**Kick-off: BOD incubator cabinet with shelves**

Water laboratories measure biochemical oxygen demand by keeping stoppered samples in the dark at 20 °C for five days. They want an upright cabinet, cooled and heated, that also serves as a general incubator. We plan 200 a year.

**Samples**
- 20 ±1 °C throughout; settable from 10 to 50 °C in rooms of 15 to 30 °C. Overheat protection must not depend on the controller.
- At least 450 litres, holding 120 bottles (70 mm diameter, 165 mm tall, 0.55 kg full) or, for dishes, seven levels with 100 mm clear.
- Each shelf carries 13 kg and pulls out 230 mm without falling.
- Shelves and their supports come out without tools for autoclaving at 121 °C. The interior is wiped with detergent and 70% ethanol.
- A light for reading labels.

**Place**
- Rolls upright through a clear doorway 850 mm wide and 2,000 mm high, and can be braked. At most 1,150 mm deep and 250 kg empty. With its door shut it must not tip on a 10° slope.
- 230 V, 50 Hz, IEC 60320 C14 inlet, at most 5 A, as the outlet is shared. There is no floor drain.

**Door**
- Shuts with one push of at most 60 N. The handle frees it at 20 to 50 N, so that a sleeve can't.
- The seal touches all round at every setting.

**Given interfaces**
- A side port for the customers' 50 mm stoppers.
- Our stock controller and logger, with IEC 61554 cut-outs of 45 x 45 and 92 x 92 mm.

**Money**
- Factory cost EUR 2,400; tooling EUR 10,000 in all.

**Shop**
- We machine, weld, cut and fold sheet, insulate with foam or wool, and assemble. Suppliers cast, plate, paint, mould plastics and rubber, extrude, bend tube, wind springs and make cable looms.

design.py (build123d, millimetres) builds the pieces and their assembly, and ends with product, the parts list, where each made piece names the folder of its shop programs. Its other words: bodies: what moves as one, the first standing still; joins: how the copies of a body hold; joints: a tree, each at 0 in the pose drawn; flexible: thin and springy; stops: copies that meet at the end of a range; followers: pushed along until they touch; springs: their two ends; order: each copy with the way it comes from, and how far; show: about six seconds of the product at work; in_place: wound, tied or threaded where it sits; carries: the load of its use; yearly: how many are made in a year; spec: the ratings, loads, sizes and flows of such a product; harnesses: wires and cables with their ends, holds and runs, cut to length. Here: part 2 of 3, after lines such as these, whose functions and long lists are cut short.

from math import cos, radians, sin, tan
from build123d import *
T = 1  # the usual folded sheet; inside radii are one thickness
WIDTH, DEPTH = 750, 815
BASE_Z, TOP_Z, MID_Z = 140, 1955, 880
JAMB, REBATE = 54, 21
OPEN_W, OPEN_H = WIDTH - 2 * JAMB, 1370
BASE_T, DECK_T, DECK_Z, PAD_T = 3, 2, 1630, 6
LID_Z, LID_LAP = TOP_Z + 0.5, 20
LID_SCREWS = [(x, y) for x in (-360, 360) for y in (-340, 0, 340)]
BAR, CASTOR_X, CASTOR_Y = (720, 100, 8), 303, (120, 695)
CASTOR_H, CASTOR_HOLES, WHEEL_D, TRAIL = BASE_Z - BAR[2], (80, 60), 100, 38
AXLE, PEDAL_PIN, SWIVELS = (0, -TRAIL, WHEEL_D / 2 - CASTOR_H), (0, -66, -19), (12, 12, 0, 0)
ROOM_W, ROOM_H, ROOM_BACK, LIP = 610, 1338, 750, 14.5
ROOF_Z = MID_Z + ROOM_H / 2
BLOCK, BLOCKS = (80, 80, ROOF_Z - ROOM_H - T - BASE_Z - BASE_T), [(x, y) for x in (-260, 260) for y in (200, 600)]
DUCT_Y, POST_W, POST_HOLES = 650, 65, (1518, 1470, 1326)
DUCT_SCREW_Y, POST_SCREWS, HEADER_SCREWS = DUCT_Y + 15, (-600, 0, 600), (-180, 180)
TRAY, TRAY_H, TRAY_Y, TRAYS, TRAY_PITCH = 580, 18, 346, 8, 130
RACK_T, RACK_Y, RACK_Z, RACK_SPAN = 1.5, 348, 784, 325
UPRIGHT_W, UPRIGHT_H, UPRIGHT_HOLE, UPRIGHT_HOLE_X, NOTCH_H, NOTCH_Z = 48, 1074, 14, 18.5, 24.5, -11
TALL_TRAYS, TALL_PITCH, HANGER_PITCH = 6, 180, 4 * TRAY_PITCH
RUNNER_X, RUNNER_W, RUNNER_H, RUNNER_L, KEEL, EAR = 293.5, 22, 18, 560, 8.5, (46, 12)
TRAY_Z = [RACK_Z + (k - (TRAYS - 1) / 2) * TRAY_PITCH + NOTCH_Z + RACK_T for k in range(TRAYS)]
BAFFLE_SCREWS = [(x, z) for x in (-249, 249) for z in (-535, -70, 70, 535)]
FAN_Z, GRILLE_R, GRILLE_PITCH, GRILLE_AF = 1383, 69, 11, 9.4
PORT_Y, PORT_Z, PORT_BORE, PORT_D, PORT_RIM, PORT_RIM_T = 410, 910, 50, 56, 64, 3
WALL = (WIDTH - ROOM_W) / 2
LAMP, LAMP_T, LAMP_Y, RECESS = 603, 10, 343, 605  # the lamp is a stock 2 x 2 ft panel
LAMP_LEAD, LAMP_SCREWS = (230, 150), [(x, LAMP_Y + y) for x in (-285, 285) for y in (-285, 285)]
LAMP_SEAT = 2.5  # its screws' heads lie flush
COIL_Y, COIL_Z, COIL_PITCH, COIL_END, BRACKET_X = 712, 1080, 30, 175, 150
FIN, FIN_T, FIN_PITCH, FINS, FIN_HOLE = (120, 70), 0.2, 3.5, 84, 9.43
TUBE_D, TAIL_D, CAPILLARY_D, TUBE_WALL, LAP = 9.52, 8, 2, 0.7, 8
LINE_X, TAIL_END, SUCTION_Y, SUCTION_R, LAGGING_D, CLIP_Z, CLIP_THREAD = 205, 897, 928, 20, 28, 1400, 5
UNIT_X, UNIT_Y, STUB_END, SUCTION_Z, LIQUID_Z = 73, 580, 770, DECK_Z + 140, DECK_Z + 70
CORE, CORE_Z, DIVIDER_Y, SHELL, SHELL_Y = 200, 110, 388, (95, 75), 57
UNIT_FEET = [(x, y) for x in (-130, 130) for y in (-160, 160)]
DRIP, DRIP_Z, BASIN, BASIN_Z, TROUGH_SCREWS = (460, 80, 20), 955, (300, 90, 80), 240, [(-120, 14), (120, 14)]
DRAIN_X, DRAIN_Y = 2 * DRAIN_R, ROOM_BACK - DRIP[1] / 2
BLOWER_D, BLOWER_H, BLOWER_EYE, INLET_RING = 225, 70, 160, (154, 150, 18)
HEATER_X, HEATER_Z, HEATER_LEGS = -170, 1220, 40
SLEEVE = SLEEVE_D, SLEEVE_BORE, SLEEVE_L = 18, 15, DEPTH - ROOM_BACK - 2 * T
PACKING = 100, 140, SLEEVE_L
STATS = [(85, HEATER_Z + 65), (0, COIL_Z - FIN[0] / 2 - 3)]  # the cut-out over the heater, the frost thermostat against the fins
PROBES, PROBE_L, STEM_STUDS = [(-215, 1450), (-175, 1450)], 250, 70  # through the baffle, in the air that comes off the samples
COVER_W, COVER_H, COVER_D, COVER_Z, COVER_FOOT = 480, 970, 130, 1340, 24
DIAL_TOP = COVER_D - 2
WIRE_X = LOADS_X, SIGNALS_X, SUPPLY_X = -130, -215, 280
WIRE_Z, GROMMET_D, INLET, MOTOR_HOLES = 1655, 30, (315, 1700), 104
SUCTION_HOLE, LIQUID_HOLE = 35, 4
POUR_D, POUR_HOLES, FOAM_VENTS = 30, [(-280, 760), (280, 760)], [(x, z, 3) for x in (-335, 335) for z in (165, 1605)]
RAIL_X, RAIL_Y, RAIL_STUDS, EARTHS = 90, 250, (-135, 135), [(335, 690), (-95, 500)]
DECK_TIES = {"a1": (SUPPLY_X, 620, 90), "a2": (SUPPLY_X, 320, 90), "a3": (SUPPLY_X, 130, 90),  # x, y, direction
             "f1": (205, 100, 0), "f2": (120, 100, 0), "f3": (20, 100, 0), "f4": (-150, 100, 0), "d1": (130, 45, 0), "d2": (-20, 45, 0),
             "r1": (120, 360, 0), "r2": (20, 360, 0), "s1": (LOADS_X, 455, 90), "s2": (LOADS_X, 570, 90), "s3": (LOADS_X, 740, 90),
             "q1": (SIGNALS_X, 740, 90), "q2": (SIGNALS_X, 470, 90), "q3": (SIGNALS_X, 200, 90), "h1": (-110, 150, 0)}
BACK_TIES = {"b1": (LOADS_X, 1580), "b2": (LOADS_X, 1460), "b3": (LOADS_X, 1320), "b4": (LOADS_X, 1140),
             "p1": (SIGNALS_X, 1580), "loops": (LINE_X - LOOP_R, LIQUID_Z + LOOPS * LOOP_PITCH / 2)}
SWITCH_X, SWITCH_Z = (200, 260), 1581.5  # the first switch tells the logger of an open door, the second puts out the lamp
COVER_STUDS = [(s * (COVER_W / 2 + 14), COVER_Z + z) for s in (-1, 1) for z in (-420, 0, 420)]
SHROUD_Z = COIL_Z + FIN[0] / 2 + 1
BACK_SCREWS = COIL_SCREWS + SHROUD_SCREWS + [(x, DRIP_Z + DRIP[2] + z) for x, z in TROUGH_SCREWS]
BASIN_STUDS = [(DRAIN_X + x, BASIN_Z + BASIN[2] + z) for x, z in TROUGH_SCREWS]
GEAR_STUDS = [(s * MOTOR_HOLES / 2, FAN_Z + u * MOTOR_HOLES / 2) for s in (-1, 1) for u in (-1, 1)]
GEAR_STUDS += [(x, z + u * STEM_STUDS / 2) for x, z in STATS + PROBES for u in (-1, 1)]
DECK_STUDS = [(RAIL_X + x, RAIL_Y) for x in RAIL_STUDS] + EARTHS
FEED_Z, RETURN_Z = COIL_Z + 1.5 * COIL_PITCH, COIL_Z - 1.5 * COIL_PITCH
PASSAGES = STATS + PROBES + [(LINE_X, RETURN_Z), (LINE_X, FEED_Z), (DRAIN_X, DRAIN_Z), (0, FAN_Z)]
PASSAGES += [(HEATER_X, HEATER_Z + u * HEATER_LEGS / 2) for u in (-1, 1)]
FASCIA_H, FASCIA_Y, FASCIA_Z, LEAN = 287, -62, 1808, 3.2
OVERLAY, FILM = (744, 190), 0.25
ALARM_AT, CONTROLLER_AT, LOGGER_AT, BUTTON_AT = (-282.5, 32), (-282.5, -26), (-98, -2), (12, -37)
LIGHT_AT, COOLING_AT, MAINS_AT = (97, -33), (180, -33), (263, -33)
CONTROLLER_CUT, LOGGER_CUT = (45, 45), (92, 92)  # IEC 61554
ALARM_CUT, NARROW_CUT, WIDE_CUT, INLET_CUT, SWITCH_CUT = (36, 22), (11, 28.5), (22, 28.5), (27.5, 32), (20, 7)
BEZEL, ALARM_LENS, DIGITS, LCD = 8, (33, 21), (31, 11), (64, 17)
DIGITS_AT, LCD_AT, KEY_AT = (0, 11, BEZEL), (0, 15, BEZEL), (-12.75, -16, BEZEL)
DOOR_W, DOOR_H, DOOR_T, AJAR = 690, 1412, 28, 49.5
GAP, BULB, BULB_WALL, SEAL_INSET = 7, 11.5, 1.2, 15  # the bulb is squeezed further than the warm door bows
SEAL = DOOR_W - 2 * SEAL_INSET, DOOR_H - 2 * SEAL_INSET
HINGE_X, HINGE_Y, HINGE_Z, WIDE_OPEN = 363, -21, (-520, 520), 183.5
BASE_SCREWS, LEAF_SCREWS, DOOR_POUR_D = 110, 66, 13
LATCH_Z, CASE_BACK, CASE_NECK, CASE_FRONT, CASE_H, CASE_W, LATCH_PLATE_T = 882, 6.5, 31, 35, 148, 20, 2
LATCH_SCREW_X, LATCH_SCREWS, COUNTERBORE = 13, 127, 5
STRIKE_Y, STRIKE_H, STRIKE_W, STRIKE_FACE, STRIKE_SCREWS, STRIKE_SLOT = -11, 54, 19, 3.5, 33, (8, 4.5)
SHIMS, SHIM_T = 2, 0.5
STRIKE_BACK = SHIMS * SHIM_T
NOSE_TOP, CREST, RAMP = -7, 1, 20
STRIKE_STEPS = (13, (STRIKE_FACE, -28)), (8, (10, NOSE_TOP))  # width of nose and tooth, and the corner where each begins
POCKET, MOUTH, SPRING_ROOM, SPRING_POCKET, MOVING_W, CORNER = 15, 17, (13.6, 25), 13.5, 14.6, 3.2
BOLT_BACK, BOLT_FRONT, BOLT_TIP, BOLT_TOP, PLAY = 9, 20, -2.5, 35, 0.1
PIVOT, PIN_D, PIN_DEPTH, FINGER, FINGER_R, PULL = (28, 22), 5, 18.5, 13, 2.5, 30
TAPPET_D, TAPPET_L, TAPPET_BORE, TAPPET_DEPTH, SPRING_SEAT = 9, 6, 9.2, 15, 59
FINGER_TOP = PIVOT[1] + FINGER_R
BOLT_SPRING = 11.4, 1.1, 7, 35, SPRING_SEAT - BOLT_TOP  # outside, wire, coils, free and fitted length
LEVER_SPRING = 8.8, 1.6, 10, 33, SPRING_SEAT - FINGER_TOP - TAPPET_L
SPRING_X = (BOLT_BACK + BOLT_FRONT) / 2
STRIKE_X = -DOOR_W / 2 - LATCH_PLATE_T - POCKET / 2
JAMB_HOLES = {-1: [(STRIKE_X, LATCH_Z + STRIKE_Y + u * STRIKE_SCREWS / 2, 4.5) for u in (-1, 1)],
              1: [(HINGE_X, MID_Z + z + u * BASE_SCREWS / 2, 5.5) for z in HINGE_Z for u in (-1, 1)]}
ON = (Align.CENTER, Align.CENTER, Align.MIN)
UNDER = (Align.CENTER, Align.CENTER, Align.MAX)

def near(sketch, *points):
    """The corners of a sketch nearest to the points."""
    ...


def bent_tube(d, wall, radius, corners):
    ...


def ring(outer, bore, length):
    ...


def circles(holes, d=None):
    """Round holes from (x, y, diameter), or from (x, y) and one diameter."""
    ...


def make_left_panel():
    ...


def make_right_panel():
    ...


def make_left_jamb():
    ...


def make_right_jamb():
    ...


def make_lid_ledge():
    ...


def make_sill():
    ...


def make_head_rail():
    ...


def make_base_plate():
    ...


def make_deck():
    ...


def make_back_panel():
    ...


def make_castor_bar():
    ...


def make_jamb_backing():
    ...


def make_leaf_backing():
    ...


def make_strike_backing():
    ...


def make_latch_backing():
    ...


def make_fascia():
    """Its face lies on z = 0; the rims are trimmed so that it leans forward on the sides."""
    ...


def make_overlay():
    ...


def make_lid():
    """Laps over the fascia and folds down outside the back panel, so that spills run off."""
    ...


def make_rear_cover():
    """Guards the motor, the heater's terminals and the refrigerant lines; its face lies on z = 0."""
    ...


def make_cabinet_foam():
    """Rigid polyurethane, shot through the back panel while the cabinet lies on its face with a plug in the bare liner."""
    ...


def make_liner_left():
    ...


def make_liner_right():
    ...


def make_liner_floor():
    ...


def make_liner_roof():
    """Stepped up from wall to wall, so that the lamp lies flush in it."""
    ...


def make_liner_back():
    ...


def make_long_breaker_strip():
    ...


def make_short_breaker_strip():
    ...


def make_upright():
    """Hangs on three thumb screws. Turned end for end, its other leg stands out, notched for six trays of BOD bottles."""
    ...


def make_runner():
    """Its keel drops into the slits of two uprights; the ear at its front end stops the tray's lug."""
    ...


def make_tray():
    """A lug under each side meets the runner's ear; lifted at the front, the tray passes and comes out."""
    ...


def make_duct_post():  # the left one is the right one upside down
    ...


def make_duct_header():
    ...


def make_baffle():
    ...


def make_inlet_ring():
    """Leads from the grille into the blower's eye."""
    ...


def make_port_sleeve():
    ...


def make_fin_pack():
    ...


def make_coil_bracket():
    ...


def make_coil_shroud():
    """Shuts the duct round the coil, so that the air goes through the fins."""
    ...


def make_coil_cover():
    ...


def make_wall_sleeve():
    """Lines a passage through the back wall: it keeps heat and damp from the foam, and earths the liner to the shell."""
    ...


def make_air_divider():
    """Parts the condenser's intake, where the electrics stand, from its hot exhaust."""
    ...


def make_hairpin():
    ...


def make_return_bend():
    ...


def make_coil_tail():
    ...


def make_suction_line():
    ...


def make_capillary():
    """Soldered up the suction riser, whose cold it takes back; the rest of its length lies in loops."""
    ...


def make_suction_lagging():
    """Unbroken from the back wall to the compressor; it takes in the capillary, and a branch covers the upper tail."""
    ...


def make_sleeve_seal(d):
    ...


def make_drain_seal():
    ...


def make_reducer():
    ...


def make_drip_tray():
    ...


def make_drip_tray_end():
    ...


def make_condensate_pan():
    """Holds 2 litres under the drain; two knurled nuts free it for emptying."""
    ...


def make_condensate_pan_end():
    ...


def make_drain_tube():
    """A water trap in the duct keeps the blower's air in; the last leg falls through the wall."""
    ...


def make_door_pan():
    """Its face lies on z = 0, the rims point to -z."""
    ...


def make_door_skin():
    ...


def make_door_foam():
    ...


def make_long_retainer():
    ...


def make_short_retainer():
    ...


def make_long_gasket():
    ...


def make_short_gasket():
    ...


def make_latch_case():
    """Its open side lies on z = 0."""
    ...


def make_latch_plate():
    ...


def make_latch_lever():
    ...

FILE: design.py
def bolt_outline():
    """The notch is longer than the finger, so the door slams shut without moving the lever."""
    spine, floor, land = PIVOT[0] - FINGER - 3.4, FINGER_TOP - 14, BOLT_FRONT - 1
    notch = [(spine, floor), (spine, FINGER_TOP)]
    with BuildSketch() as sketch:
        Polygon((BOLT_BACK, BOLT_TIP + (land - BOLT_BACK) * tan(radians(RAMP))), (land, BOLT_TIP), (BOLT_FRONT, BOLT_TIP),
                (BOLT_FRONT, floor), *notch, (BOLT_FRONT, FINGER_TOP), (BOLT_FRONT, BOLT_TOP), (BOLT_BACK, BOLT_TOP), align=None)
        fillet(near(sketch, *notch), CORNER)
        fillet(sketch.vertices().group_by(Axis.Y)[-1], 1.8)
    return sketch.sketch


def make_latch_bolt():
    """Its guide, ramp and bore are greased with PTFE grease."""
    with BuildPart() as bolt:
        extrude(bolt_outline(), amount=MOVING_W / 2, both=True)
        with Locations(facing_back(SPRING_X, BOLT_TOP, 0)):
            Hole(TAPPET_BORE / 2, TAPPET_DEPTH)
            with Locations((0, 0, -TAPPET_DEPTH)):  # the drill's point
                Cone(0, TAPPET_BORE / 2, 0.3 * TAPPET_BORE, align=UNDER, mode=Mode.SUBTRACT)
    return bolt.part


def make_latch_tappet():
    """Slides in the bolt's head and brings the strong spring to the lever alone, so that a closing door meets only the light one."""
    return make_pin(TAPPET_D, TAPPET_L)


def strike_outline():
    low, high, catch = STRIKE_Y - STRIKE_H / 2, STRIKE_Y + STRIKE_H / 2, BOLT_FRONT + 2 * PLAY
    with BuildSketch() as sketch:
        Polygon((STRIKE_BACK, low), (STRIKE_FACE, low), (STRIKE_FACE, -19), (30, -19), (30, NOSE_TOP),
                (catch + 7, CREST - 6 * tan(radians(RAMP))), (catch + 1, CREST), (catch, CREST),
                (catch, NOSE_TOP), (STRIKE_FACE, NOSE_TOP), (STRIKE_FACE, high), (STRIKE_BACK, high), align=None)
        fillet(near(sketch, (STRIKE_FACE, -19), (catch, NOSE_TOP), (STRIKE_FACE, NOSE_TOP)), CORNER)
    return sketch.sketch


def strike_slots():
    with BuildSketch(Plane.YZ) as sketch:
        with Locations((STRIKE_Y, 0)), GridLocations(STRIKE_SCREWS, 0, 2, 1):
            SlotOverall(*STRIKE_SLOT)
    return sketch.sketch


def make_strike():
    with BuildPart() as strike:
        extrude(strike_outline(), amount=STRIKE_W / 2, both=True)
        for width, corner in STRIKE_STEPS:  # nose and tooth are narrower than the plate
            with Locations(*[(*corner, u * (width + STRIKE_W) / 2) for u in (-1, 1)]):
                Box(STRIKE_H, 2 * STRIKE_H, STRIKE_W, align=(Align.MIN, Align.MIN, Align.CENTER), mode=Mode.SUBTRACT)
        extrude(strike_slots(), amount=STRIKE_FACE, mode=Mode.SUBTRACT)
    return strike.part


def make_strike_shim():
    """Taken out one by one as the gasket sets."""
    with BuildPart() as shim:
        with BuildSketch(Plane.YZ), Locations((STRIKE_Y, 0)):
            Rectangle(STRIKE_H, STRIKE_W)
        extrude(amount=SHIM_T)
        extrude(strike_slots(), amount=SHIM_T, mode=Mode.SUBTRACT)
    return shim.part


def coil_spring(outer, wire, coils, free, fitted):  # the coil is drawn as its envelope
    return ring(outer, outer - 2 * wire, fitted)


def make_latch_spring():
    return coil_spring(*BOLT_SPRING)


def make_lever_spring():
    return coil_spring(*LEVER_SPRING)


# ---------------------------------------------------------------- bought fasteners and fittings

def make_button_screw(d, length):  # ISO 7380
    with BuildPart() as screw:
        Cylinder(0.95 * d, 0.55 * d, align=ON)
        fillet(screw.edges().sort_by(Axis.Z)[-1], 0.48 * d)
        Cylinder(d / 2, length, align=UNDER)
        with BuildSketch(Plane.XY.offset(0.2 * d)):
            RegularPolygon(0.35 * d, 6)
        extrude(amount=d, mode=Mode.SUBTRACT)
    return screw.part


def make_set_screw():  # ISO 4026 M5 x 8
    with BuildPart() as screw:
        Cylinder(2.5, 8, align=UNDER)
        add(hexagon(2.5, -2.5), mode=Mode.SUBTRACT)
    return screw.part


def hexagon(across, height):
    with BuildPart() as part:
        with BuildSketch():
            RegularPolygon(across / 2, 6, major_radius=False)
        extrude(amount=height)
    return part.part


def make_castor_bolt():  # ISO 4017 M8 x 10
    with BuildPart() as bolt:
        add(hexagon(13, 5.3))
        Cylinder(4, 10, align=UNDER)
    return bolt.part


def make_nut(d, across, height):
    with BuildPart() as nut:
        add(hexagon(across, height))
        Hole(d / 2)
    return nut.part


def make_earth_nut():  # the teeth under its flange are left off
    with BuildPart() as nut:
        add(hexagon(7, 4.6))
        Cylinder(5, 1, align=ON)
        Hole(2)
    return nut.part


def make_lock_nut(d, across, hex_height, height):  # ISO 10511
    with BuildPart() as nut:
        add(hexagon(across, hex_height))
        Cylinder(0.47 * across, height, align=ON)
        Hole(d / 2)
    return nut.part


def make_clinch_nut():  # M4
    with BuildPart() as nut:
        Cylinder(3.95, 2, align=ON)
        Cylinder(2.7, 0.9, align=UNDER)
        Hole(2)
    return nut.part


def rivet_nut_body(d):  # as set, with its thin head drawn flush
    with BuildPart() as body:
        Cylinder(0.75 * d, 3 * d, align=UNDER)
        with Locations((0, 0, -T)):
            Cylinder(d, 1.5, align=UNDER)
    return body.part


def make_rivet_nut(d):  # its closed end keeps foam and water apart
    with BuildPart() as nut:
        add(rivet_nut_body(d))
        Hole(d / 2, 3 * d - 1)
    return nut.part


def make_thumb_screw():  # DIN 653 M6 x 12; the knurl is left off
    with BuildPart() as screw:
        Cylinder(12, 5, align=ON)
        chamfer(screw.edges().filter_by(GeomType.CIRCLE), 0.6)
        Cylinder(3, 12, align=UNDER)
    return screw.part


def make_knurled_nut():  # DIN 466 M4; the knurl is left off
    with BuildPart() as nut:
        Cylinder(4, 5.2, align=ON)
        with Locations((0, 0, 5.2)):
            Cylinder(8, 4, align=ON)
        Hole(2)
    return nut.part


def make_hole_plug(d):
    r = d / 2
    with BuildPart() as plug:
        with BuildSketch(Plane.XZ):
            Polygon((0, 1.5), (0, 0), (r - 1.3, 0), (r - 1.3, -8), (r - 0.5, -8), (r + 0.4, -2), (r, -T), (r, 0), (r + 2, 0), (r + 2, 1.5), align=None)
        revolve()
        with PolarLocations(r, 6):  # slits between its fingers
            Box(4, 1.5, 8, align=UNDER, mode=Mode.SUBTRACT)
    return plug.part


def make_line_clip():
    """Open jaws on a tapped stand-off."""
    reach = SUCTION_Y - DEPTH
    with BuildPart() as clip:
        add(hexagon(13, reach - LAGGING_D / 2))
        with BuildSketch(Plane.XZ), Locations((0, reach)):
            Circle(LAGGING_D / 2 + 2.5)
            Circle(LAGGING_D / 2, mode=Mode.SUBTRACT)
            Rectangle(22, LAGGING_D, align=(Align.CENTER, Align.MIN), mode=Mode.SUBTRACT)
        extrude(amount=10, both=True)
        Hole(CLIP_THREAD / 2, 18)
    return clip.part


def make_cable_tie():
    with BuildPart() as tie:
        with BuildSketch(Plane.XZ), Locations((0, 7.1)):
            RectangleRounded(37.4, 6.2, 1)
            Rectangle(35.4, 4.2, mode=Mode.SUBTRACT)
            with Locations((10, 5)):
                Rectangle(5, 4)
        extrude(amount=1.8, both=True)
    return tie.part


def make_pad(*size):
    with BuildPart() as pad:
        Box(*size, align=ON)
    return pad.part


def make_condenser_seal():
    with BuildPart() as seal:
        Box(CORE + 16, CORE + 16, 9, align=ON)
        Box(CORE, CORE, 9, align=ON, mode=Mode.SUBTRACT)
    return seal.part


def make_pin(d, length):
    with BuildPart() as pin:
        Cylinder(d / 2, length, align=ON)
    return pin.part


def make_hinge_base():
    with BuildPart() as base:
        with Locations((0, -HINGE_Y)):
            Box(16, 12.5, BASE_SCREWS + 20, align=(Align.CENTER, Align.MAX, Align.CENTER))
        with BuildSketch():
            Circle(8)
            Rectangle(16, 10, align=(Align.CENTER, Align.MIN))
        extrude(amount=-22)
        Cylinder(4, 22.2, align=ON)
        with Locations((0, 0, 22.2)):
            Cylinder(7, 2, align=ON)
        with Locations(Plane.XZ), GridLocations(0, BASE_SCREWS, 1, 2):
            Hole(2.75)
    return base.part


def make_hinge_leaf():
    reach = HINGE_X - DOOR_W / 2
    with BuildPart() as leaf:
        with BuildSketch():
            Circle(8)
            Rectangle(reach, 16, align=(Align.MAX, Align.CENTER))
            Circle(4.05, mode=Mode.SUBTRACT)
        extrude(amount=22)
        with Locations((2 - reach, 0)):
            Box(4, 16, LEAF_SCREWS + 18)
        with Locations(Plane.YZ), GridLocations(0, LEAF_SCREWS, 1, 2):
            Hole(2.75)
    return leaf.part


def make_castor_plate():
    with BuildPart() as plate:
        with BuildSketch():
            RectangleRounded(100, 85, 8)
            with GridLocations(*CASTOR_HOLES, 2, 2):
                Circle(4.5, mode=Mode.SUBTRACT)
        extrude(amount=-3)
        Cylinder(31, 10, align=UNDER)  # ball race
        Cylinder(6, 16, align=UNDER)  # king pin
        with Locations((0, 0, -13.2)):
            Cylinder(10, 3, align=UNDER)
    return plate.part


def make_castor_fork(braked):
    nose = [(-58, -10), (-100, -27), (-100, -31), (-58, -36)] if braked else [(-42, -10)]
    with BuildPart() as fork:
        with BuildSketch(Plane.YZ):
            Polygon((23, -10), *nose, (-TRAIL - 13, AXLE[2]), (-TRAIL + 8, AXLE[2] - 10), (8, -62), (23, -34), align=None)
            with Locations(AXLE[1:]):
                Circle(13)
        extrude(amount=25, both=True)
        with Locations((0, 0, -10)):
            Cone(30, 35, 22, align=UNDER)
        with BuildSketch(Plane.YZ):
            Polygon((20, -13), (-57, -13), (-110, -34), (-110, -100), (20, -100), align=None)
        extrude(amount=22, both=True, mode=Mode.SUBTRACT)
        Hole(6.1)
        with BuildSketch(Plane.YZ), Locations(AXLE[1:]):
            Circle(4)
        extrude(amount=25, both=True, mode=Mode.SUBTRACT)
        if braked:
            with Locations(PEDAL_PIN):
                with Locations((0, -20)):
                    Box(29, 50, 40, mode=Mode.SUBTRACT)
                Cylinder(2, 52, rotation=(0, 90, 0))
    return fork.part


def make_castor_pedal():
    with BuildPart() as pedal:
        with BuildSketch(Plane.YZ):
            Polygon((0, 4), (-38, -9), (-50, -8), (-50, -11), (-36, -12), (-20, -8), (-18.8, -20), (-12.8, -20), (0, -4), align=None)
            Circle(4.5)
            with Locations((-15.8, -19.9)):  # the shoe
                Circle(3)
            Circle(2.1, mode=Mode.SUBTRACT)
        extrude(amount=14, both=True)
        with Locations((0, -45, -10)):
            Box(46, 12, 3)
    return pedal.part


def make_castor_axle():
    with BuildPart() as axle:
        Cylinder(4, 50)
        with Locations((0, 0, 25), (0, 0, -30)):
            add(hexagon(13, 5))
    return axle.part


def make_castor_hub():
    with BuildPart() as hub:
        Cylinder(37, 32)
        with BuildSketch(Plane.XY.offset(16), Plane.XY.offset(-16)):
            Circle(33)
            Circle(18, mode=Mode.SUBTRACT)
        extrude(amount=9, both=True, mode=Mode.SUBTRACT)
        Cylinder(12, 43.6)
        Hole(4.05)
    return hub.part


def make_castor_tyre():
    with BuildPart() as tyre:
        Cylinder(WHEEL_D / 2, 34)
        fillet(tyre.edges().filter_by(GeomType.CIRCLE), 5)
        Hole(37)
    return tyre.part


def make_bung():
    """A hollow silicone plug, 1 mm over the port's bore at its bead."""
    with BuildPart() as bung:
        with BuildSketch(Plane.XZ):
            r = PORT_BORE / 2
            Polygon((0, 12), (0, 0), (r - 4, 0), (r - 4, -22), (r - 1.5, -22), (r + 0.5, -16), (r + 0.5, -10), (r - 0.5, -8),
                    (r - 0.5, 0), (r + 5, 0), (r + 5, 12), align=None)
        revolve()
    return bung.part


def make_grommet(hole, bore):
    with BuildPart() as grommet:
        Cylinder(hole / 2, T, align=UNDER)
        Cylinder(0.58 * hole + 1, 2, align=ON)
        with Locations((0, 0, -T)):
            Cone(0.47 * hole, hole / 2 + 1, 4, align=UNDER)
        Hole(bore / 2)
    return grommet.part


# ---------------------------------------------------------------- bought air, heat and cooling units
# What stands on the back panel has its origin there; +z points outward.

def make_fan_motor():
    with BuildPart() as motor:
        Cylinder(55, 90, align=ON)
        fillet(motor.edges().sort_by(Axis.Z)[-1], 10)
        with BuildSketch():
            RectangleRounded(MOTOR_HOLES + 18, MOTOR_HOLES + 18, 9)
            with GridLocations(MOTOR_HOLES, MOTOR_HOLES, 2, 2):
                Circle(2.4, mode=Mode.SUBTRACT)
        extrude(amount=2)
        with Locations((-60, 0, 45)):  # terminal box
            Box(20, 36, 30)
        Hole(5.05, 60)
    return motor.part


def make_fan_shaft():
    with BuildPart() as shaft:
        with Locations((0, 0, 59.9)):
            Cylinder(5, 165, align=UNDER)
        with Locations((9, 0, -100)):  # flat for the set screw
            Box(10, 10, 30, mode=Mode.SUBTRACT)
    return shaft.part


def make_shaft_bush():
    with BuildPart() as bush:
        Cylinder(SLEEVE_BORE / 2 - 0.05, 9, align=ON)
        Cylinder(11, 1, align=UNDER)
        Hole(5.05)
    return bush.part


def make_blower_wheel():
    """Backward-inclined, so it needs no scroll; the back disc lies on z = 0, the eye faces -z."""
    with BuildPart() as wheel:
        with Locations((0, 0, -BLOWER_H)):
            add(ring(BLOWER_D, BLOWER_EYE, 1))
        with PolarLocations(94, 8, 22.5):
            Box(50, 1, BLOWER_H, rotation=(0, 0, -55), align=UNDER)
        Cylinder(BLOWER_D / 2, 1.5, align=UNDER)
        Cylinder(11, 20, align=UNDER)
        Hole(5.02)
        with Locations((0, 0, -12)):
            Cylinder(2.5, 12, rotation=(0, 90, 0), align=ON, mode=Mode.SUBTRACT)
    return wheel.part


def make_heater():
    leg, duct, wall = HEATER_LEGS / 2, COIL_Y - 10 - DEPTH, ROOM_BACK - DEPTH
    with BuildPart() as heater:
        add(bent_tube(8.5, 0, leg, [(0, leg, 24), (0, leg, duct), (330, leg, duct), (330, -leg, duct), (0, -leg, duct), (0, -leg, 24)]))
        with Locations((0, leg, wall - 5), (0, -leg, wall - 5)):  # cold ends in M14 glands
            add(hexagon(19, 5))
            Cylinder(7, 17 - wall, align=ON)
        with Locations((165, 0, duct)), GridLocations(12, HEATER_LEGS, 22, 2):
            Cylinder(12, 0.5, rotation=(0, 90, 0))
    return heater.part


def make_gland_packing():
    """Mineral wool keeps the foam off the heater's glands."""
    with BuildPart() as packing:
        Box(*PACKING, align=UNDER)
        with GridLocations(0, HEATER_LEGS, 1, 2):
            Hole(SLEEVE_D / 2)
    return packing.part


def make_probe(length):
    """A stem on a two-hole flange."""
    with BuildPart() as probe:
        with BuildSketch():
            SlotCenterToCenter(STEM_STUDS, 24, rotation=90)
            with GridLocations(0, STEM_STUDS, 1, 2):
                Circle(2.4, mode=Mode.SUBTRACT)
        extrude(amount=2)
        Cylinder(3, length, align=UNDER)
        Cylinder(7, 20, align=ON)
    return probe.part


def make_thermostat():
    with BuildPart() as thermostat:
        add(make_probe(150))
        Box(44, 50, 70, align=ON)
        with Locations((0, 0, 70)):
            Hole(3.05, 15)
    return thermostat.part


def make_thermostat_dial():
    """It ends below the face of the rear cover, and is turned by a driver in its slot."""
    with BuildPart() as dial:
        with Locations((0, 0, DIAL_TOP)):
            Cylinder(13.5, 22, align=UNDER)
            with PolarLocations(14.5, 12):
                Cylinder(2, 22, align=UNDER, mode=Mode.SUBTRACT)
            Cylinder(3, DIAL_TOP - 55.1, align=UNDER)
            Box(16, 2, 3, align=UNDER, mode=Mode.SUBTRACT)
    return dial.part


def make_condenser():
    """Tray, finned condenser and shrouded fan; air enters at -y."""
    with BuildPart() as frame:
        Box(290, 380, 2, align=ON)
        with Locations(*UNIT_FEET):
            Hole(3.3)
        with Locations((0, -142, 2)):
            Box(210, 80, 218, align=ON)
        with Locations((0, -182, CORE_Z)), GridLocations(8, 0, CORE // 8, 1):
            Box(4, 10, CORE, mode=Mode.SUBTRACT)
        with Locations(Location((0, -102, 115), (-90, 0, 0))):
            add(ring(184, 180, 28))
            Cylinder(38, 65, align=ON)
    return frame.part


def make_compressor():
    with BuildPart() as compressor:
        with BuildSketch(Plane((0, SHELL_Y, 20))):
            Ellipse(*SHELL)
        extrude(amount=165)
        fillet(compressor.edges().group_by(Axis.Z)[-1], 27)
        with Locations((0, SHELL_Y, 2)), GridLocations(110, 80, 2, 2):  # rubber feet
            Cylinder(10, 18, align=ON)
        with Locations((-100, SHELL_Y, 70)):  # start relay and overload protector
            Box(40, 60, 56)
    return compressor.part


def make_unit_pipes():
    side, end, liquid, suction = LINE_X - UNIT_X, STUB_END - UNIT_Y, LIQUID_Z - DECK_Z, SUCTION_Z - DECK_Z
    with BuildPart() as pipes:
        add(bent_tube(6.4, TUBE_WALL, 12, [(-SHELL[0], SHELL_Y, suction), (-side, SHELL_Y, suction), (-side, -150, suction), (-105, -150, suction)]))
        add(bent_tube(TAIL_D, TUBE_WALL, SUCTION_R, [(SHELL[0], SHELL_Y, suction), (side, SHELL_Y, suction), (side, end, suction)]))
        add(bent_tube(6.4, 2.15, 12, [(105, -120, liquid), (side, -120, liquid), (side, end, liquid)]))
        with Locations(Location((side, 120, liquid), (90, 0, 0))):  # drier
            add(ring(20, 5, 90))
    return pipes.part


def make_lamp():
    """An edge-lit panel: the whole roof glows evenly. Its face lies on z = 0."""
    with BuildPart() as lamp:
        with Locations((0, LAMP_Y)):
            Box(LAMP, LAMP, LAMP_T, align=ON)
        with Locations(*[Pos(x, y) * FLIP for x, y in LAMP_SCREWS]):
            CounterBoreHole(2.4, 4.5, LAMP_SEAT)
        with Locations(LAMP_LEAD):  # sealed lead-through
            Cylinder(4.5, DECK_Z - ROOF_Z + 8, align=ON)
    return lamp.part


# ---------------------------------------------------------------- bought instruments and switchgear
# The panel's face lies on z = 0.

def snap_in(bezel, cut, depth, panel=T + FILM):
    """A bezel and a body, with two barbs that catch behind the panel."""
    with BuildPart() as case:
        Box(*bezel, align=ON)
        chamfer(case.edges().group_by(Axis.Z)[-1], 0.5)
        Box(cut[0] - 0.4, cut[1] - 0.4, depth, align=UNDER)
        with BuildSketch(Plane.XZ):
            Polygon((cut[0] / 2 + 0.6, -panel), (cut[0] / 2 - 0.3, -panel), (cut[0] / 2 - 0.3, -panel - 8), align=None)
            mirror(about=Plane.YZ)
        extrude(amount=cut[1] / 4, both=True)
    return case.part


def make_window(width, height):
    with BuildPart() as window:
        Box(width, height, 1, align=UNDER)
    return window.part


def make_alarm():
    with BuildPart() as alarm:
        add(snap_in((40, 25, BEZEL), ALARM_CUT, 40))
        add(Pos(0, 0, BEZEL) * make_window(*ALARM_LENS), mode=Mode.SUBTRACT)
    return alarm.part


def make_controller():
    with BuildPart() as case:
        add(snap_in((48, 48, BEZEL), CONTROLLER_CUT, 84))
        with Locations(DIGITS_AT, (0, -2, BEZEL)):
            add(make_window(*DIGITS), mode=Mode.SUBTRACT)
        with Locations((0, KEY_AT[1], BEZEL)), GridLocations(8.5, 0, 4, 1):
            Box(7, 7, 2)
        with Locations(KEY_AT):
            Box(7.2, 7.2, 5, mode=Mode.SUBTRACT)
    return case.part


def make_set_key():
    with BuildPart() as key:
        with Locations((0, 0, 1)):
            Box(7, 7, 3, align=UNDER)
    return key.part


def make_logger():
    with BuildPart() as case:
        add(snap_in((96, 96, BEZEL), LOGGER_CUT, 70))
        add(Pos(LCD_AT) * make_window(*LCD), mode=Mode.SUBTRACT)
    return case.part


def make_logger_keypad():
    with BuildPart() as keypad:
        with BuildSketch():
            with BuildLine():
                Polyline((-46, 0), (-46, -46), (46, -46), (46, 0))
                ThreePointArc((46, 0), (0, -8), (-46, 0))
            make_face()
            add(circles([(13, -11), (13, -16), (13, -21), (29, -11), (29, -21)], 3), mode=Mode.SUBTRACT)  # status lamps
        extrude(amount=0.3)
        with Locations((-10, -16), (-25.5, -30), (-10, -30), (5.5, -30)):
            Box(14, 12, 1, align=ON)
    return keypad.part


def make_switch(cut):
    with BuildPart() as housing:
        add(snap_in((cut[0] + 3, cut[1] + 2.5, 2), cut, 22))
        Box(cut[0] - 2, cut[1] - 1.7, 24, mode=Mode.SUBTRACT)
        Cylinder(1, cut[0] - 1, rotation=(0, 90, 0))
    return housing.part


def make_rocker(cut):
    with BuildPart() as rocker:
        with BuildSketch(Plane.YZ):
            Polygon((13, 2.5), (-13, 11), (-13, -3), (13, -8), align=None)
            Circle(13.2, mode=Mode.INTERSECT)
            Circle(1.05, mode=Mode.SUBTRACT)
        extrude(amount=cut[0] / 2 - 1.1, both=True)
    return rocker.part


def make_button_body():
    with BuildPart() as body:
        Cylinder(13.5, 9, align=ON)
        chamfer(body.edges().sort_by(Axis.Z)[-1], 1)
        Cylinder(11, 40, align=UNDER)
        with Locations((0, 0, 9)):
            Hole(10.6, 8)
    return body.part


def make_door_switch():
    with BuildPart() as switch:
        add(snap_in((24, 9, 1.5), SWITCH_CUT, 32, T))
        Hole(2.3, 14)
    return switch.part


def make_inlet():  # IEC 60320 C14
    with BuildPart() as inlet:
        add(snap_in((31, 36, 3), INLET_CUT, 24, T))
        with BuildSketch(Plane((0, 5, 3))):
            Polygon((-12.3, -8.3), (12.3, -8.3), (12.3, 3.3), (7.3, 8.3), (-7.3, 8.3), (-12.3, 3.3), align=None)
            with Locations((-7, -2), (7, -2), (0, 2)):
                Rectangle(2, 4, mode=Mode.SUBTRACT)
        extrude(amount=-16.5, mode=Mode.SUBTRACT)
        with Locations((-7, 3, 3), (7, 3, 3)):  # the earth pin leads by 3
            Box(2, 4, 3, align=UNDER, mode=Mode.SUBTRACT)
        with Locations((0, -10, 3)):  # fuse drawer
            Box(24, 8, 1)
    return inlet.part


def make_din_rail():  # IEC 60715, 35 x 7.5
    with BuildPart() as rail:
        with BuildSketch(Plane.YZ):
            Polygon((0, 0), (13.5, 0), (13.5, 6.5), (17.5, 6.5), (17.5, 7.5), (12.5, 7.5), (12.5, 1), (0, 1), align=None)
            mirror(about=Plane.YZ)
        extrude(amount=150, both=True)
        with Locations(*[(x, 0) for x in RAIL_STUDS]):
            Hole(2.4)
    return rail.part


def make_rail_module(width, length, height, nose=0):
    """Stands on the rail's face and hooks under its edges."""
    with BuildPart() as module:
        Box(width, length, height, align=ON)
        Box(width, 40, height + nose, align=ON)
        with BuildSketch(Plane.YZ):
            Polygon((17.5, 0), (17.5, -1), (16.9, -1), (17.8, -4), (19.5, -4), (19.5, 0), align=None)
            mirror(about=Plane.YZ)
        extrude(amount=width / 2, both=True)
    return module.part


def make_tie_mount():
    with BuildPart() as mount:
        Box(25, 25, 2, align=ON)
        Box(10, 10, 7, align=ON)
        with Locations((0, 0, 3.5)):
            Box(5, 12, 3, mode=Mode.SUBTRACT)
            Box(12, 5, 3, mode=Mode.SUBTRACT)
    return mount.part


# ---------------------------------------------------------------- places

def facing_front(x, y, z):
    return Location((x, y, z), (90, 0, 0))


def facing_back(x, y, z):
    return Location((x, y, z), (-90, 0, 0))


def frame_sides(width, height):
    """Places of a mitred frame's long sides (right, left) and short sides (top, bottom)."""
    return [Rot(0, a, 0) * Pos(width / 2, 0, 0) for a in (0, 180)], [Rot(0, a, 0) * Pos(height / 2, 0, 0) for a in (-90, 90)]


def at(place, *point):
    return list((place * Pos(*point or (0, 0, 0))).position)


def way(place, *direction):
    return list(Vector(at(place, *direction)) - place.position)


FLIP = Rot(0, 180, 0)
JAMB_BACKINGS = [facing_back(HINGE_X, T, MID_Z + z) for z in HINGE_Z]
STRIKE_BACKING = facing_back(STRIKE_X, T, LATCH_Z + STRIKE_Y)
POUR_PLUGS = [facing_back(x, DEPTH, z) for x, z in POUR_HOLES]
RACK_SIDES = [Location((0, RACK_Y, 0), (0, 0, a)) for a in (0, 180)]  # right, left
UPRIGHTS = [s * Pos(ROOM_W / 2, (u * RACK_SPAN - RACK_T) / 2, RACK_Z) for s in RACK_SIDES for u in (-1, 1)]
RACK_NUTS = [p * Location((0, UPRIGHT_HOLE_X, k * HANGER_PITCH + (UPRIGHT_HOLE - 6) / 2), (0, -90, 0)) for p in UPRIGHTS for k in (-1, 0, 1)]
LINER_NUTS = [Location((s * ROOM_W / 2, DUCT_SCREW_Y, MID_Z + z), (0, -90 * s, 0)) for s in (1, -1) for z in POST_SCREWS]
LINER_NUTS += [facing_front(x, ROOM_BACK, z) for x, z in BACK_SCREWS]
LINER_NUTS += [Pos(x, DUCT_SCREW_Y, ROOF_Z) * FLIP for x in HEADER_SCREWS] + [Pos(x, y, ROOF_Z + LAMP_T) * FLIP for x, y in LAMP_SCREWS]
CASTORS = [Pos(x, y, CASTOR_H) for y in CASTOR_Y for x in (-CASTOR_X, CASTOR_X)]
FORKS = [c * Rot(0, 0, a) for c, a in zip(CASTORS, SWIVELS)]
WHEELS = [f * Location(AXLE, (0, 90, 0)) for f in FORKS]
FASCIA = Location((0, FASCIA_Y, FASCIA_Z), (90 + LEAN, 0, 0))
ALARM, CONTROLLER, LOGGER, BUTTON, LIGHT, COOLING, MAINS = (
    FASCIA * Pos(*p, FILM) for p in (ALARM_AT, CONTROLLER_AT, LOGGER_AT, BUTTON_AT, LIGHT_AT, COOLING_AT, MAINS_AT))
MOTOR, HEATER = facing_back(0, DEPTH, FAN_Z), facing_back(HEATER_X, DEPTH, HEATER_Z)
BLOWER = facing_back(0, DUCT_Y + 84, FAN_Z)
THERMOSTATS, SENSORS = ([facing_back(x, DEPTH, z) for x, z in places] for places in (STATS, PROBES))
SOCKET = facing_back(INLET[0], DEPTH, INLET[1]) * Rot(0, 0, 180)
DOOR_SWITCHES = [facing_front(x, 0, SWITCH_Z) for x in SWITCH_X]
UNIT = Pos(UNIT_X, UNIT_Y, DECK_Z)
SSR, NEUTRAL, LIVE, RELAY, BREAKER = (Pos(RAIL_X + x, RAIL_Y, DECK_Z + 7.5) for x in (-100, -45, 5, 55, 95))
TIES = {name: Location((x, y, DECK_Z), (0, 0, turn)) for name, (x, y, turn) in DECK_TIES.items()}
TIES |= {name: facing_back(x, DEPTH, z) * Rot(0, 0, 90) for name, (x, z) in BACK_TIES.items()}
PORT = Location((ROOM_W / 2, PORT_Y, PORT_Z), (0, 90, 0))
HINGES = [Pos(HINGE_X, HINGE_Y, MID_Z + z) for z in HINGE_Z]
SWING = Pos(HINGE_X, HINGE_Y) * Rot(0, 0, AJAR) * Pos(-HINGE_X, -HINGE_Y)
DOOR = SWING * facing_front(0, -GAP - DOOR_T, MID_Z)
DOOR_BACK = SWING * Pos(0, -GAP, MID_Z)
LATCH_BACKING = Location((T - DOOR_W / 2, LATCH_Z - MID_Z, LATCH_SCREW_X - GAP - DOOR_T), (0, 90, 0))
LEAF_BACKINGS = [Location((DOOR_W / 2 - T, z, -HINGE_Y - GAP - DOOR_T), (0, -90, 0)) for z in HINGE_Z]
LATCH_HOLES = [LATCH_BACKING * Pos(0, u * LATCH_SCREWS / 2) for u in (-1, 1)]
LEAF_HOLES = [p * Pos(0, u * LEAF_SCREWS / 2) for p in LEAF_BACKINGS for u in (-1, 1)]
DOOR_PLUG = facing_front(0, -DOOR_H / 2, -DOOR_T / 2)
DOOR_VENTS = [facing_back(x, DOOR_H / 2, -DOOR_T / 2) for x in (-320, 320)]
SHUT_LATCH = Plane((-DOOR_W / 2, 0, LATCH_Z), x_dir=(0, -1, 0), z_dir=(-1, 0, 0)).location
LATCH = SWING * SHUT_LATCH
STRIKE = SHUT_LATCH * Pos(0, 0, LATCH_PLATE_T + POCKET / 2)
BOLT = SWING * STRIKE
LEVER = BOLT * Pos(*PIVOT)
SPRING, TAPPET, SEAT = (BOLT * facing_back(SPRING_X, y, 0) for y in (BOLT_TOP, FINGER_TOP, SPRING_SEAT))

if __name__ == "__main__":
    tray, runner, upright, post = make_tray(), make_runner(), make_upright(), make_duct_post()
    stud, nut, screw, clinch = make_pin(4, 10), make_lock_nut(4, 7, 3.2, 5), make_button_screw(4, 8), make_clinch_nut()
    rivet_nut, duct_screw = make_rivet_nut(4), make_button_screw(4, 10)
    breakers, seals = frame_sides(OPEN_W + 2 * T, OPEN_H + 2 * T), frame_sides(*SEAL)
    mount, sides = make_tie_mount(), [Location(), FLIP]  # right, left

    assembly = Compound(children=[
        Pos(0, 0, BASE_Z) * make_base_plate(),  # Base plate-1
        *[Pos(0, y, CASTOR_H) * make_castor_bar() for y in CASTOR_Y],  # Castor bar
        Pos(-WIDTH / 2, 0, BASE_Z) * make_left_panel(),  # Left panel-1
        Pos(WIDTH / 2, 0, BASE_Z) * make_right_panel(),  # Right panel-1
        Location() * make_left_jamb(),  # Left jamb-1
        Location() * make_right_jamb(),  # Right jamb-1
        *[Location((0, DEPTH / 2, LID_Z), (0, 0, a)) * make_lid_ledge() for a in (180, 0)],  # Lid ledge
        *[p * make_jamb_backing() for p in JAMB_BACKINGS],  # Jamb backing
        STRIKE_BACKING * make_strike_backing(),  # Strike backing-1
        Pos(0, 0, MID_Z - OPEN_H / 2) * FLIP * make_sill(),  # Sill-1
        Pos(0, 0, MID_Z + OPEN_H / 2) * make_head_rail(),  # Head rail-1
        Pos(0, 0, DECK_Z) * make_deck(),  # Deck-1
        Pos(0, DIVIDER_Y, DECK_Z) * make_air_divider(),  # Air divider-1
        Pos(0, DEPTH, BASE_Z) * make_back_panel(),  # Back panel-1
        FASCIA * make_fascia(),  # Fascia-1
        FASCIA * make_overlay(),  # Overlay-1
        Pos(0, DEPTH / 2, LID_Z) * make_lid(),  # Lid-1
        Pos(0, 6 - LID_LAP, LID_Z) * FLIP * make_pad(WIDTH - 6 * T, 9, 1.5),  # Lid seal-1
        *[Pos(x, y + DEPTH / 2, LID_Z - T) * FLIP * clinch for x, y in LID_SCREWS],  # Lid nut
        *[Pos(x, y + DEPTH / 2, LID_Z + T) * screw for x, y in LID_SCREWS],  # Lid screw
        facing_front(0, DEPTH + COVER_D, COVER_Z) * make_rear_cover(),  # Rear cover-1
        *[facing_back(x, DEPTH - T, z) * stud for x, z in GEAR_STUDS],  # Back stud
        *[facing_back(x, DEPTH - T, z) * make_pin(4, 8) for x, z in COVER_STUDS],  # Cover stud
        *[facing_back(x, DEPTH + 2, z) * nut for x, z in GEAR_STUDS],  # Back nut
        *[facing_back(x, DEPTH + T, z) * nut for x, z in COVER_STUDS],  # Cover nut
        Location() * make_cabinet_foam(),  # Cabinet foam-1
        *[p * make_hole_plug(POUR_D) for p in POUR_PLUGS],  # Pour plug
        *[Pos(x, y, BASE_Z + BASE_T) * make_pad(*BLOCK) for x, y in BLOCKS],  # Liner block
        *[facing_back(x, ROOM_BACK + T, z) * make_wall_sleeve() for x, z in PASSAGES],  # Wall sleeve
        Location((-ROOM_W / 2, 0, MID_Z), (0, -90, 0)) * make_liner_left(),  # Liner left-1
        Location((ROOM_W / 2, 0, MID_Z), (0, 90, 0)) * make_liner_right(),  # Liner right-1
        Pos(0, 0, ROOF_Z - ROOM_H) * FLIP * make_liner_floor(),  # Liner floor-1
        Pos(0, 0, ROOF_Z) * make_liner_roof(),  # Liner roof-1
        Pos(0, ROOM_BACK, MID_Z) * make_liner_back(),  # Liner back-1
        *[Pos(0, REBATE, MID_Z) * p * make_long_breaker_strip() for p in breakers[0]],  # Long breaker strip
        *[Pos(0, REBATE, MID_Z) * p * make_short_breaker_strip() for p in breakers[1]],  # Short breaker strip
        *[p * rivet_nut for p in LINER_NUTS],  # Liner nut
        *[p * Pos(0, 0, T) * duct_screw for p in LINER_NUTS[:-len(LAMP_SCREWS)]],  # Duct screw
        *[p * make_rivet_nut(6) for p in RACK_NUTS],  # Rack nut
        *[p * Pos(0, 0, RACK_T) * make_thumb_screw() for p in RACK_NUTS],  # Rack screw
        *[p * upright for p in UPRIGHTS],  # Upright
        *[s * Pos(RUNNER_X, 0, z - RACK_T) * runner for s in RACK_SIDES for z in TRAY_Z],  # Runner
        *[Pos(0, TRAY_Y, z) * tray for z in TRAY_Z],  # Tray
        *[Pos(0, DUCT_Y, MID_Z) * s * Pos(ROOM_W / 2, 0, 0) * post for s in sides],  # Duct post
        Pos(0, DUCT_Y, ROOF_Z) * make_duct_header(),  # Duct header-1
        facing_front(0, DUCT_Y - T, MID_Z) * make_baffle(),  # Baffle-1
        facing_back(0, DUCT_Y, FAN_Z) * make_inlet_ring(),  # Inlet ring-1
        *[facing_front(x, DUCT_Y, MID_Z + z) * rivet_nut for x, z in BAFFLE_SCREWS],  # Baffle nut
        *[facing_front(x, DUCT_Y - T, MID_Z + z) * duct_screw for x, z in BAFFLE_SCREWS],  # Baffle screw
        PORT * make_port_sleeve(),  # Port sleeve-1
        PORT * Pos(0, 0, WALL) * make_bung(),  # Bung-1
        Location((-((FINS - 1) * FIN_PITCH + FIN_T) / 2, COIL_Y, COIL_Z), (0, 90, 0)) * make_fin_pack(),  # Fin pack-1
        *[Pos(0, COIL_Y, COIL_Z) * s * Pos(BRACKET_X, 0, 0) * make_coil_bracket() for s in sides],  # Coil bracket
        facing_front(0, COIL_Y - FIN[1] / 2 - 2, COIL_Z) * make_coil_cover(),  # Coil cover-1
        Pos(0, COIL_Y, SHROUD_Z) * make_coil_shroud(),  # Coil shroud-1
        *[facing_front(COIL_END, COIL_Y, RETURN_Z + k * COIL_PITCH) * make_hairpin() for k in (0, 2)],  # Hairpin
        facing_front(COIL_END, COIL_Y, RETURN_Z + COIL_PITCH) * make_return_bend(),  # Return bend-1
        *[Pos(COIL_END, COIL_Y, z) * make_coil_tail() for z in (RETURN_Z, FEED_Z)],  # Coil tail
        facing_front(LINE_X, TAIL_END, FEED_Z) * make_reducer(),  # Reducer-1
        *[facing_back(LINE_X, ROOM_BACK, z) * make_sleeve_seal(TAIL_D) for z in (RETURN_Z, FEED_Z)],  # Tube seal
        *[facing_back(x, ROOM_BACK, z) * make_sleeve_seal(6) for x, z in STATS + PROBES],  # Stem seal
        Location() * make_drain_seal(),  # Drain seal-1
        Location() * make_capillary(),  # Capillary-1
        Location() * make_suction_line(),  # Suction line-1
        Location() * make_suction_lagging(),  # Suction lagging-1
        facing_back(LINE_X, DEPTH, SUCTION_Z) * make_grommet(SUCTION_HOLE, LAGGING_D),  # Suction grommet-1
        facing_back(LINE_X, DEPTH, LIQUID_Z) * make_grommet(LIQUID_HOLE, 2.5),  # Capillary grommet-1
        facing_back(LINE_X, DEPTH - T, CLIP_Z) * make_pin(CLIP_THREAD, 15),  # Clip stud-1
        facing_back(LINE_X, DEPTH, CLIP_Z) * make_line_clip(),  # Line clip-1
        TIES["loops"] * make_cable_tie(),  # Cable tie-1
        Pos(0, DRAIN_Y, DRIP_Z) * make_drip_tray(),  # Drip tray-1
        *[Pos(u * (DRIP[0] + T) / 2, DRAIN_Y, DRIP_Z) * make_drip_tray_end() for u in (-1, 1)],  # Drip tray end
        Location() * make_drain_tube(),  # Drain tube-1
        Location((DRAIN_X, DEPTH + BASIN[1] / 2, BASIN_Z), (0, 0, 180)) * make_condensate_pan(),  # Condensate pan-1
        *[Pos(DRAIN_X + u * (BASIN[0] + T) / 2, DEPTH + BASIN[1] / 2, BASIN_Z) * make_condensate_pan_end() for u in (-1, 1)],  # Condensate pan end
        *[facing_back(x, DEPTH - T, z) * stud for x, z in BASIN_STUDS],  # Pan stud
        *[facing_back(x, DEPTH + T, z) * make_knurled_nut() for x, z in BASIN_STUDS],  # Pan nut
        facing_back(UNIT_X, DIVIDER_Y + T, DECK_Z + CORE_Z) * make_condenser_seal(),  # Condenser seal-1
        UNIT * make_condenser(),  # Condenser-1
        UNIT * make_compressor(),  # Compressor-1
        UNIT * make_unit_pipes(),  # Unit pipes-1
        *[UNIT * Pos(x, y, -DECK_T) * make_pin(6, 15) for x, y in UNIT_FEET],  # Unit stud
        *[UNIT * Pos(x, y, 2) * make_lock_nut(6, 10, 5.2, 7) for x, y in UNIT_FEET],  # Unit nut
        MOTOR * make_fan_motor(),  # Fan motor-1
        MOTOR * make_fan_shaft(),  # Fan shaft-1
        facing_back(0, ROOM_BACK, FAN_Z) * make_shaft_bush(),  # Shaft bush-1
        BLOWER * make_blower_wheel(),  # Blower wheel-1
        BLOWER * Location((12, 0, -12), (0, 90, 0)) * make_set_screw(),  # Set screw-1
        HEATER * make_heater(),  # Heater-1
        HEATER * Pos(0, 0, -T) * make_gland_packing(),  # Gland packing-1
        *[HEATER * Pos(0, u * HEATER_LEGS / 2) * make_nut(14, 21, 7) for u in (-1, 1)],  # Gland nut
        *[p * make_probe(PROBE_L) for p in SENSORS],  # Probe
        THERMOSTATS[0] * make_thermostat(),  # High thermostat-1
        THERMOSTATS[0] * make_thermostat_dial(),  # High dial-1
        THERMOSTATS[1] * make_thermostat(),  # Low thermostat-1
        THERMOSTATS[1] * make_thermostat_dial(),  # Low dial-1
        Pos(0, 0, ROOF_Z) * make_lamp(),  # Lamp-1
        *[p * Pos(0, 0, LAMP_T - LAMP_SEAT) * make_button_screw(4, 16) for p in LINER_NUTS[-len(LAMP_SCREWS):]],  # Lamp screw
        ALARM * make_alarm(),  # Alarm-1
        ALARM * Pos(0, 0, BEZEL) * make_window(*ALARM_LENS),  # Alarm lens-1
        CONTROLLER * make_controller(),  # Controller-1
        CONTROLLER * Pos(DIGITS_AT) * make_window(*DIGITS),  # Controller display-1
        CONTROLLER * Pos(KEY_AT) * make_set_key(),  # Set key-1
        LOGGER * make_logger(),  # Logger-1
        LOGGER * Pos(LCD_AT) * make_window(*LCD),  # Logger display-1
        LOGGER * Pos(0, 0, BEZEL) * make_logger_keypad(),  # Logger keypad-1
        BUTTON * make_button_body(),  # Button body-1
        BUTTON * Pos(0, 0, 4) * make_pin(21, 6),  # Button cap-1
        BUTTON * Pos(0, 0, -T - FILM - 5) * make_nut(22, 27, 5),  # Button nut-1
        *[p * make_switch(NARROW_CUT) for p in (LIGHT, COOLING)],  # Switch
        *[p * make_rocker(NARROW_CUT) for p in (LIGHT, COOLING)],  # Rocker
        MAINS * make_switch(WIDE_CUT),  # Mains switch-1
        MAINS * make_rocker(WIDE_CUT),  # Mains rocker-1
        *[p * make_door_switch() for p in DOOR_SWITCHES],  # Door switch
        *[p * Pos(0, 0, -9) * make_pin(4.5, 20) for p in DOOR_SWITCHES],  # Door plunger
        SOCKET * make_inlet(),  # Inlet-1
        *[facing_back(x, y, WIRE_Z) * make_grommet(GROMMET_D, 24) for y, row in ((DEPTH, WIRE_X[:2]), (DIVIDER_Y + T, WIRE_X)) for x in row],  # Grommet
        *[p * mount for p in TIES.values()],  # Tie mount
        Pos(RAIL_X, RAIL_Y, DECK_Z) * make_din_rail(),  # DIN rail-1
        *[Pos(x, y, DECK_Z - DECK_T) * stud for x, y in DECK_STUDS[:2]],  # Rail stud
        *[Pos(x, y, DECK_Z + 1) * nut for x, y in DECK_STUDS[:2]],  # Rail nut
        *[Pos(x, y, DECK_Z - DECK_T) * stud for x, y in EARTHS],  # Earth stud
        *[Pos(x, y, DECK_Z + 1) * make_earth_nut() for x, y in EARTHS],  # Earth nut
        BREAKER * make_rail_module(18, 85, 44, 24),  # Circuit breaker-1
        SSR * make_rail_module(45, 85, 70, 25),  # Solid state relay-1
        RELAY * make_rail_module(18, 85, 30, 30),  # Compressor relay-1
        *[p * make_rail_module(36, 85, 25) for p in (LIVE, NEUTRAL)],  # Terminal block
        *[c * make_castor_plate() for c in CASTORS[:2]],  # Front castor plate
        *[f * make_castor_fork(True) for f in FORKS[:2]],  # Front castor fork
        *[f * Pos(PEDAL_PIN) * make_castor_pedal() for f in FORKS[:2]],  # Front castor pedal
        *[w * make_castor_axle() for w in WHEELS[:2]],  # Front castor axle
        *[w * make_castor_hub() for w in WHEELS[:2]],  # Front castor hub
        *[w * make_castor_tyre() for w in WHEELS[:2]],  # Front castor tyre
        *[c * make_castor_plate() for c in CASTORS[2:]],  # Rear castor plate
        *[f * make_castor_fork(False) for f in FORKS[2:]],  # Rear castor fork
        *[w * make_castor_axle() for w in WHEELS[2:]],  # Rear castor axle
        *[w * make_castor_hub() for w in WHEELS[2:]],  # Rear castor hub
        *[w * make_castor_tyre() for w in WHEELS[2:]],  # Rear castor tyre
        *[c * p * Pos(0, 0, -3) * FLIP * make_castor_bolt() for c in CASTORS for p in GridLocations(*CASTOR_HOLES, 2, 2)],  # Castor bolt
        *[h * make_hinge_base() for h in HINGES],  # Hinge base
        *[h * Rot(0, 0, AJAR) * make_hinge_leaf() for h in HINGES],  # Hinge leaf
        *[facing_front(x, -12.5, z) * make_button_screw(5, 20) for x, z, d in JAMB_HOLES[1]],  # Jamb screw
        DOOR * make_door_pan(),  # Door pan-1
        DOOR * make_door_foam(),  # Door foam-1
        DOOR * DOOR_PLUG * make_hole_plug(DOOR_POUR_D),  # Door plug-1
        DOOR * Pos(0, 0, 2 - DOOR_T) * make_door_skin(),  # Door skin-1
        *[DOOR_BACK * p * make_long_retainer() for p in seals[0]],  # Long retainer
        *[DOOR_BACK * p * make_short_retainer() for p in seals[1]],  # Short retainer
        *[DOOR_BACK * p * make_long_gasket() for p in seals[0]],  # Long gasket
        *[DOOR_BACK * p * make_short_gasket() for p in seals[1]],  # Short gasket
        *[DOOR * p * make_leaf_backing() for p in LEAF_BACKINGS],  # Leaf backing
        *[DOOR * p * Pos(0, 0, -T - 4) * FLIP * make_button_screw(5, 12) for p in LEAF_HOLES],  # Leaf screw
        DOOR * LATCH_BACKING * make_latch_backing(),  # Latch backing-1
        *[DOOR * p * Pos(0, 0, COUNTERBORE - CASE_W - LATCH_PLATE_T - T) * FLIP * make_button_screw(4, 25) for p in LATCH_HOLES],  # Latch screw
        LATCH * make_latch_plate(),  # Latch plate-1
        LATCH * Pos(0, 0, LATCH_PLATE_T) * make_latch_case(),  # Latch case-1
        LATCH * Pos(*PIVOT) * make_pin(PIN_D, 20),  # Lever pin-1
        LEVER * make_latch_lever(),  # Latch lever-1
        BOLT * make_latch_bolt(),  # Latch bolt-1
        SPRING * make_latch_spring(),  # Latch spring-1
        TAPPET * make_latch_tappet(),  # Latch tappet-1
        TAPPET * Pos(0, 0, TAPPET_L) * make_lever_spring(),  # Lever spring-1
        *[STRIKE * Pos(k * SHIM_T, 0) * make_strike_shim() for k in range(SHIMS)],  # Strike shim
        STRIKE * make_strike(),  # Strike-1
        *[facing_front(x, -STRIKE_FACE, z) * make_button_screw(4, 10) for x, z, d in JAMB_HOLES[-1]],  # Strike screw
    ])


# ---------------------------------------------------------------- the product

def copies(name, last, first=1):
    return [f"{name}-{k}" for k in range(first, last + 1)]


def made(material, finish, *names):
    return {name: {"folder": name.lower().replace(" ", "_"), "material": material, "finish": finish} for name in names}


def standard(code, *names, grade=304):
    return {name: {"bought": code, "material": f"stainless steel {grade}", "finish": "stainless steel"} for name in names}
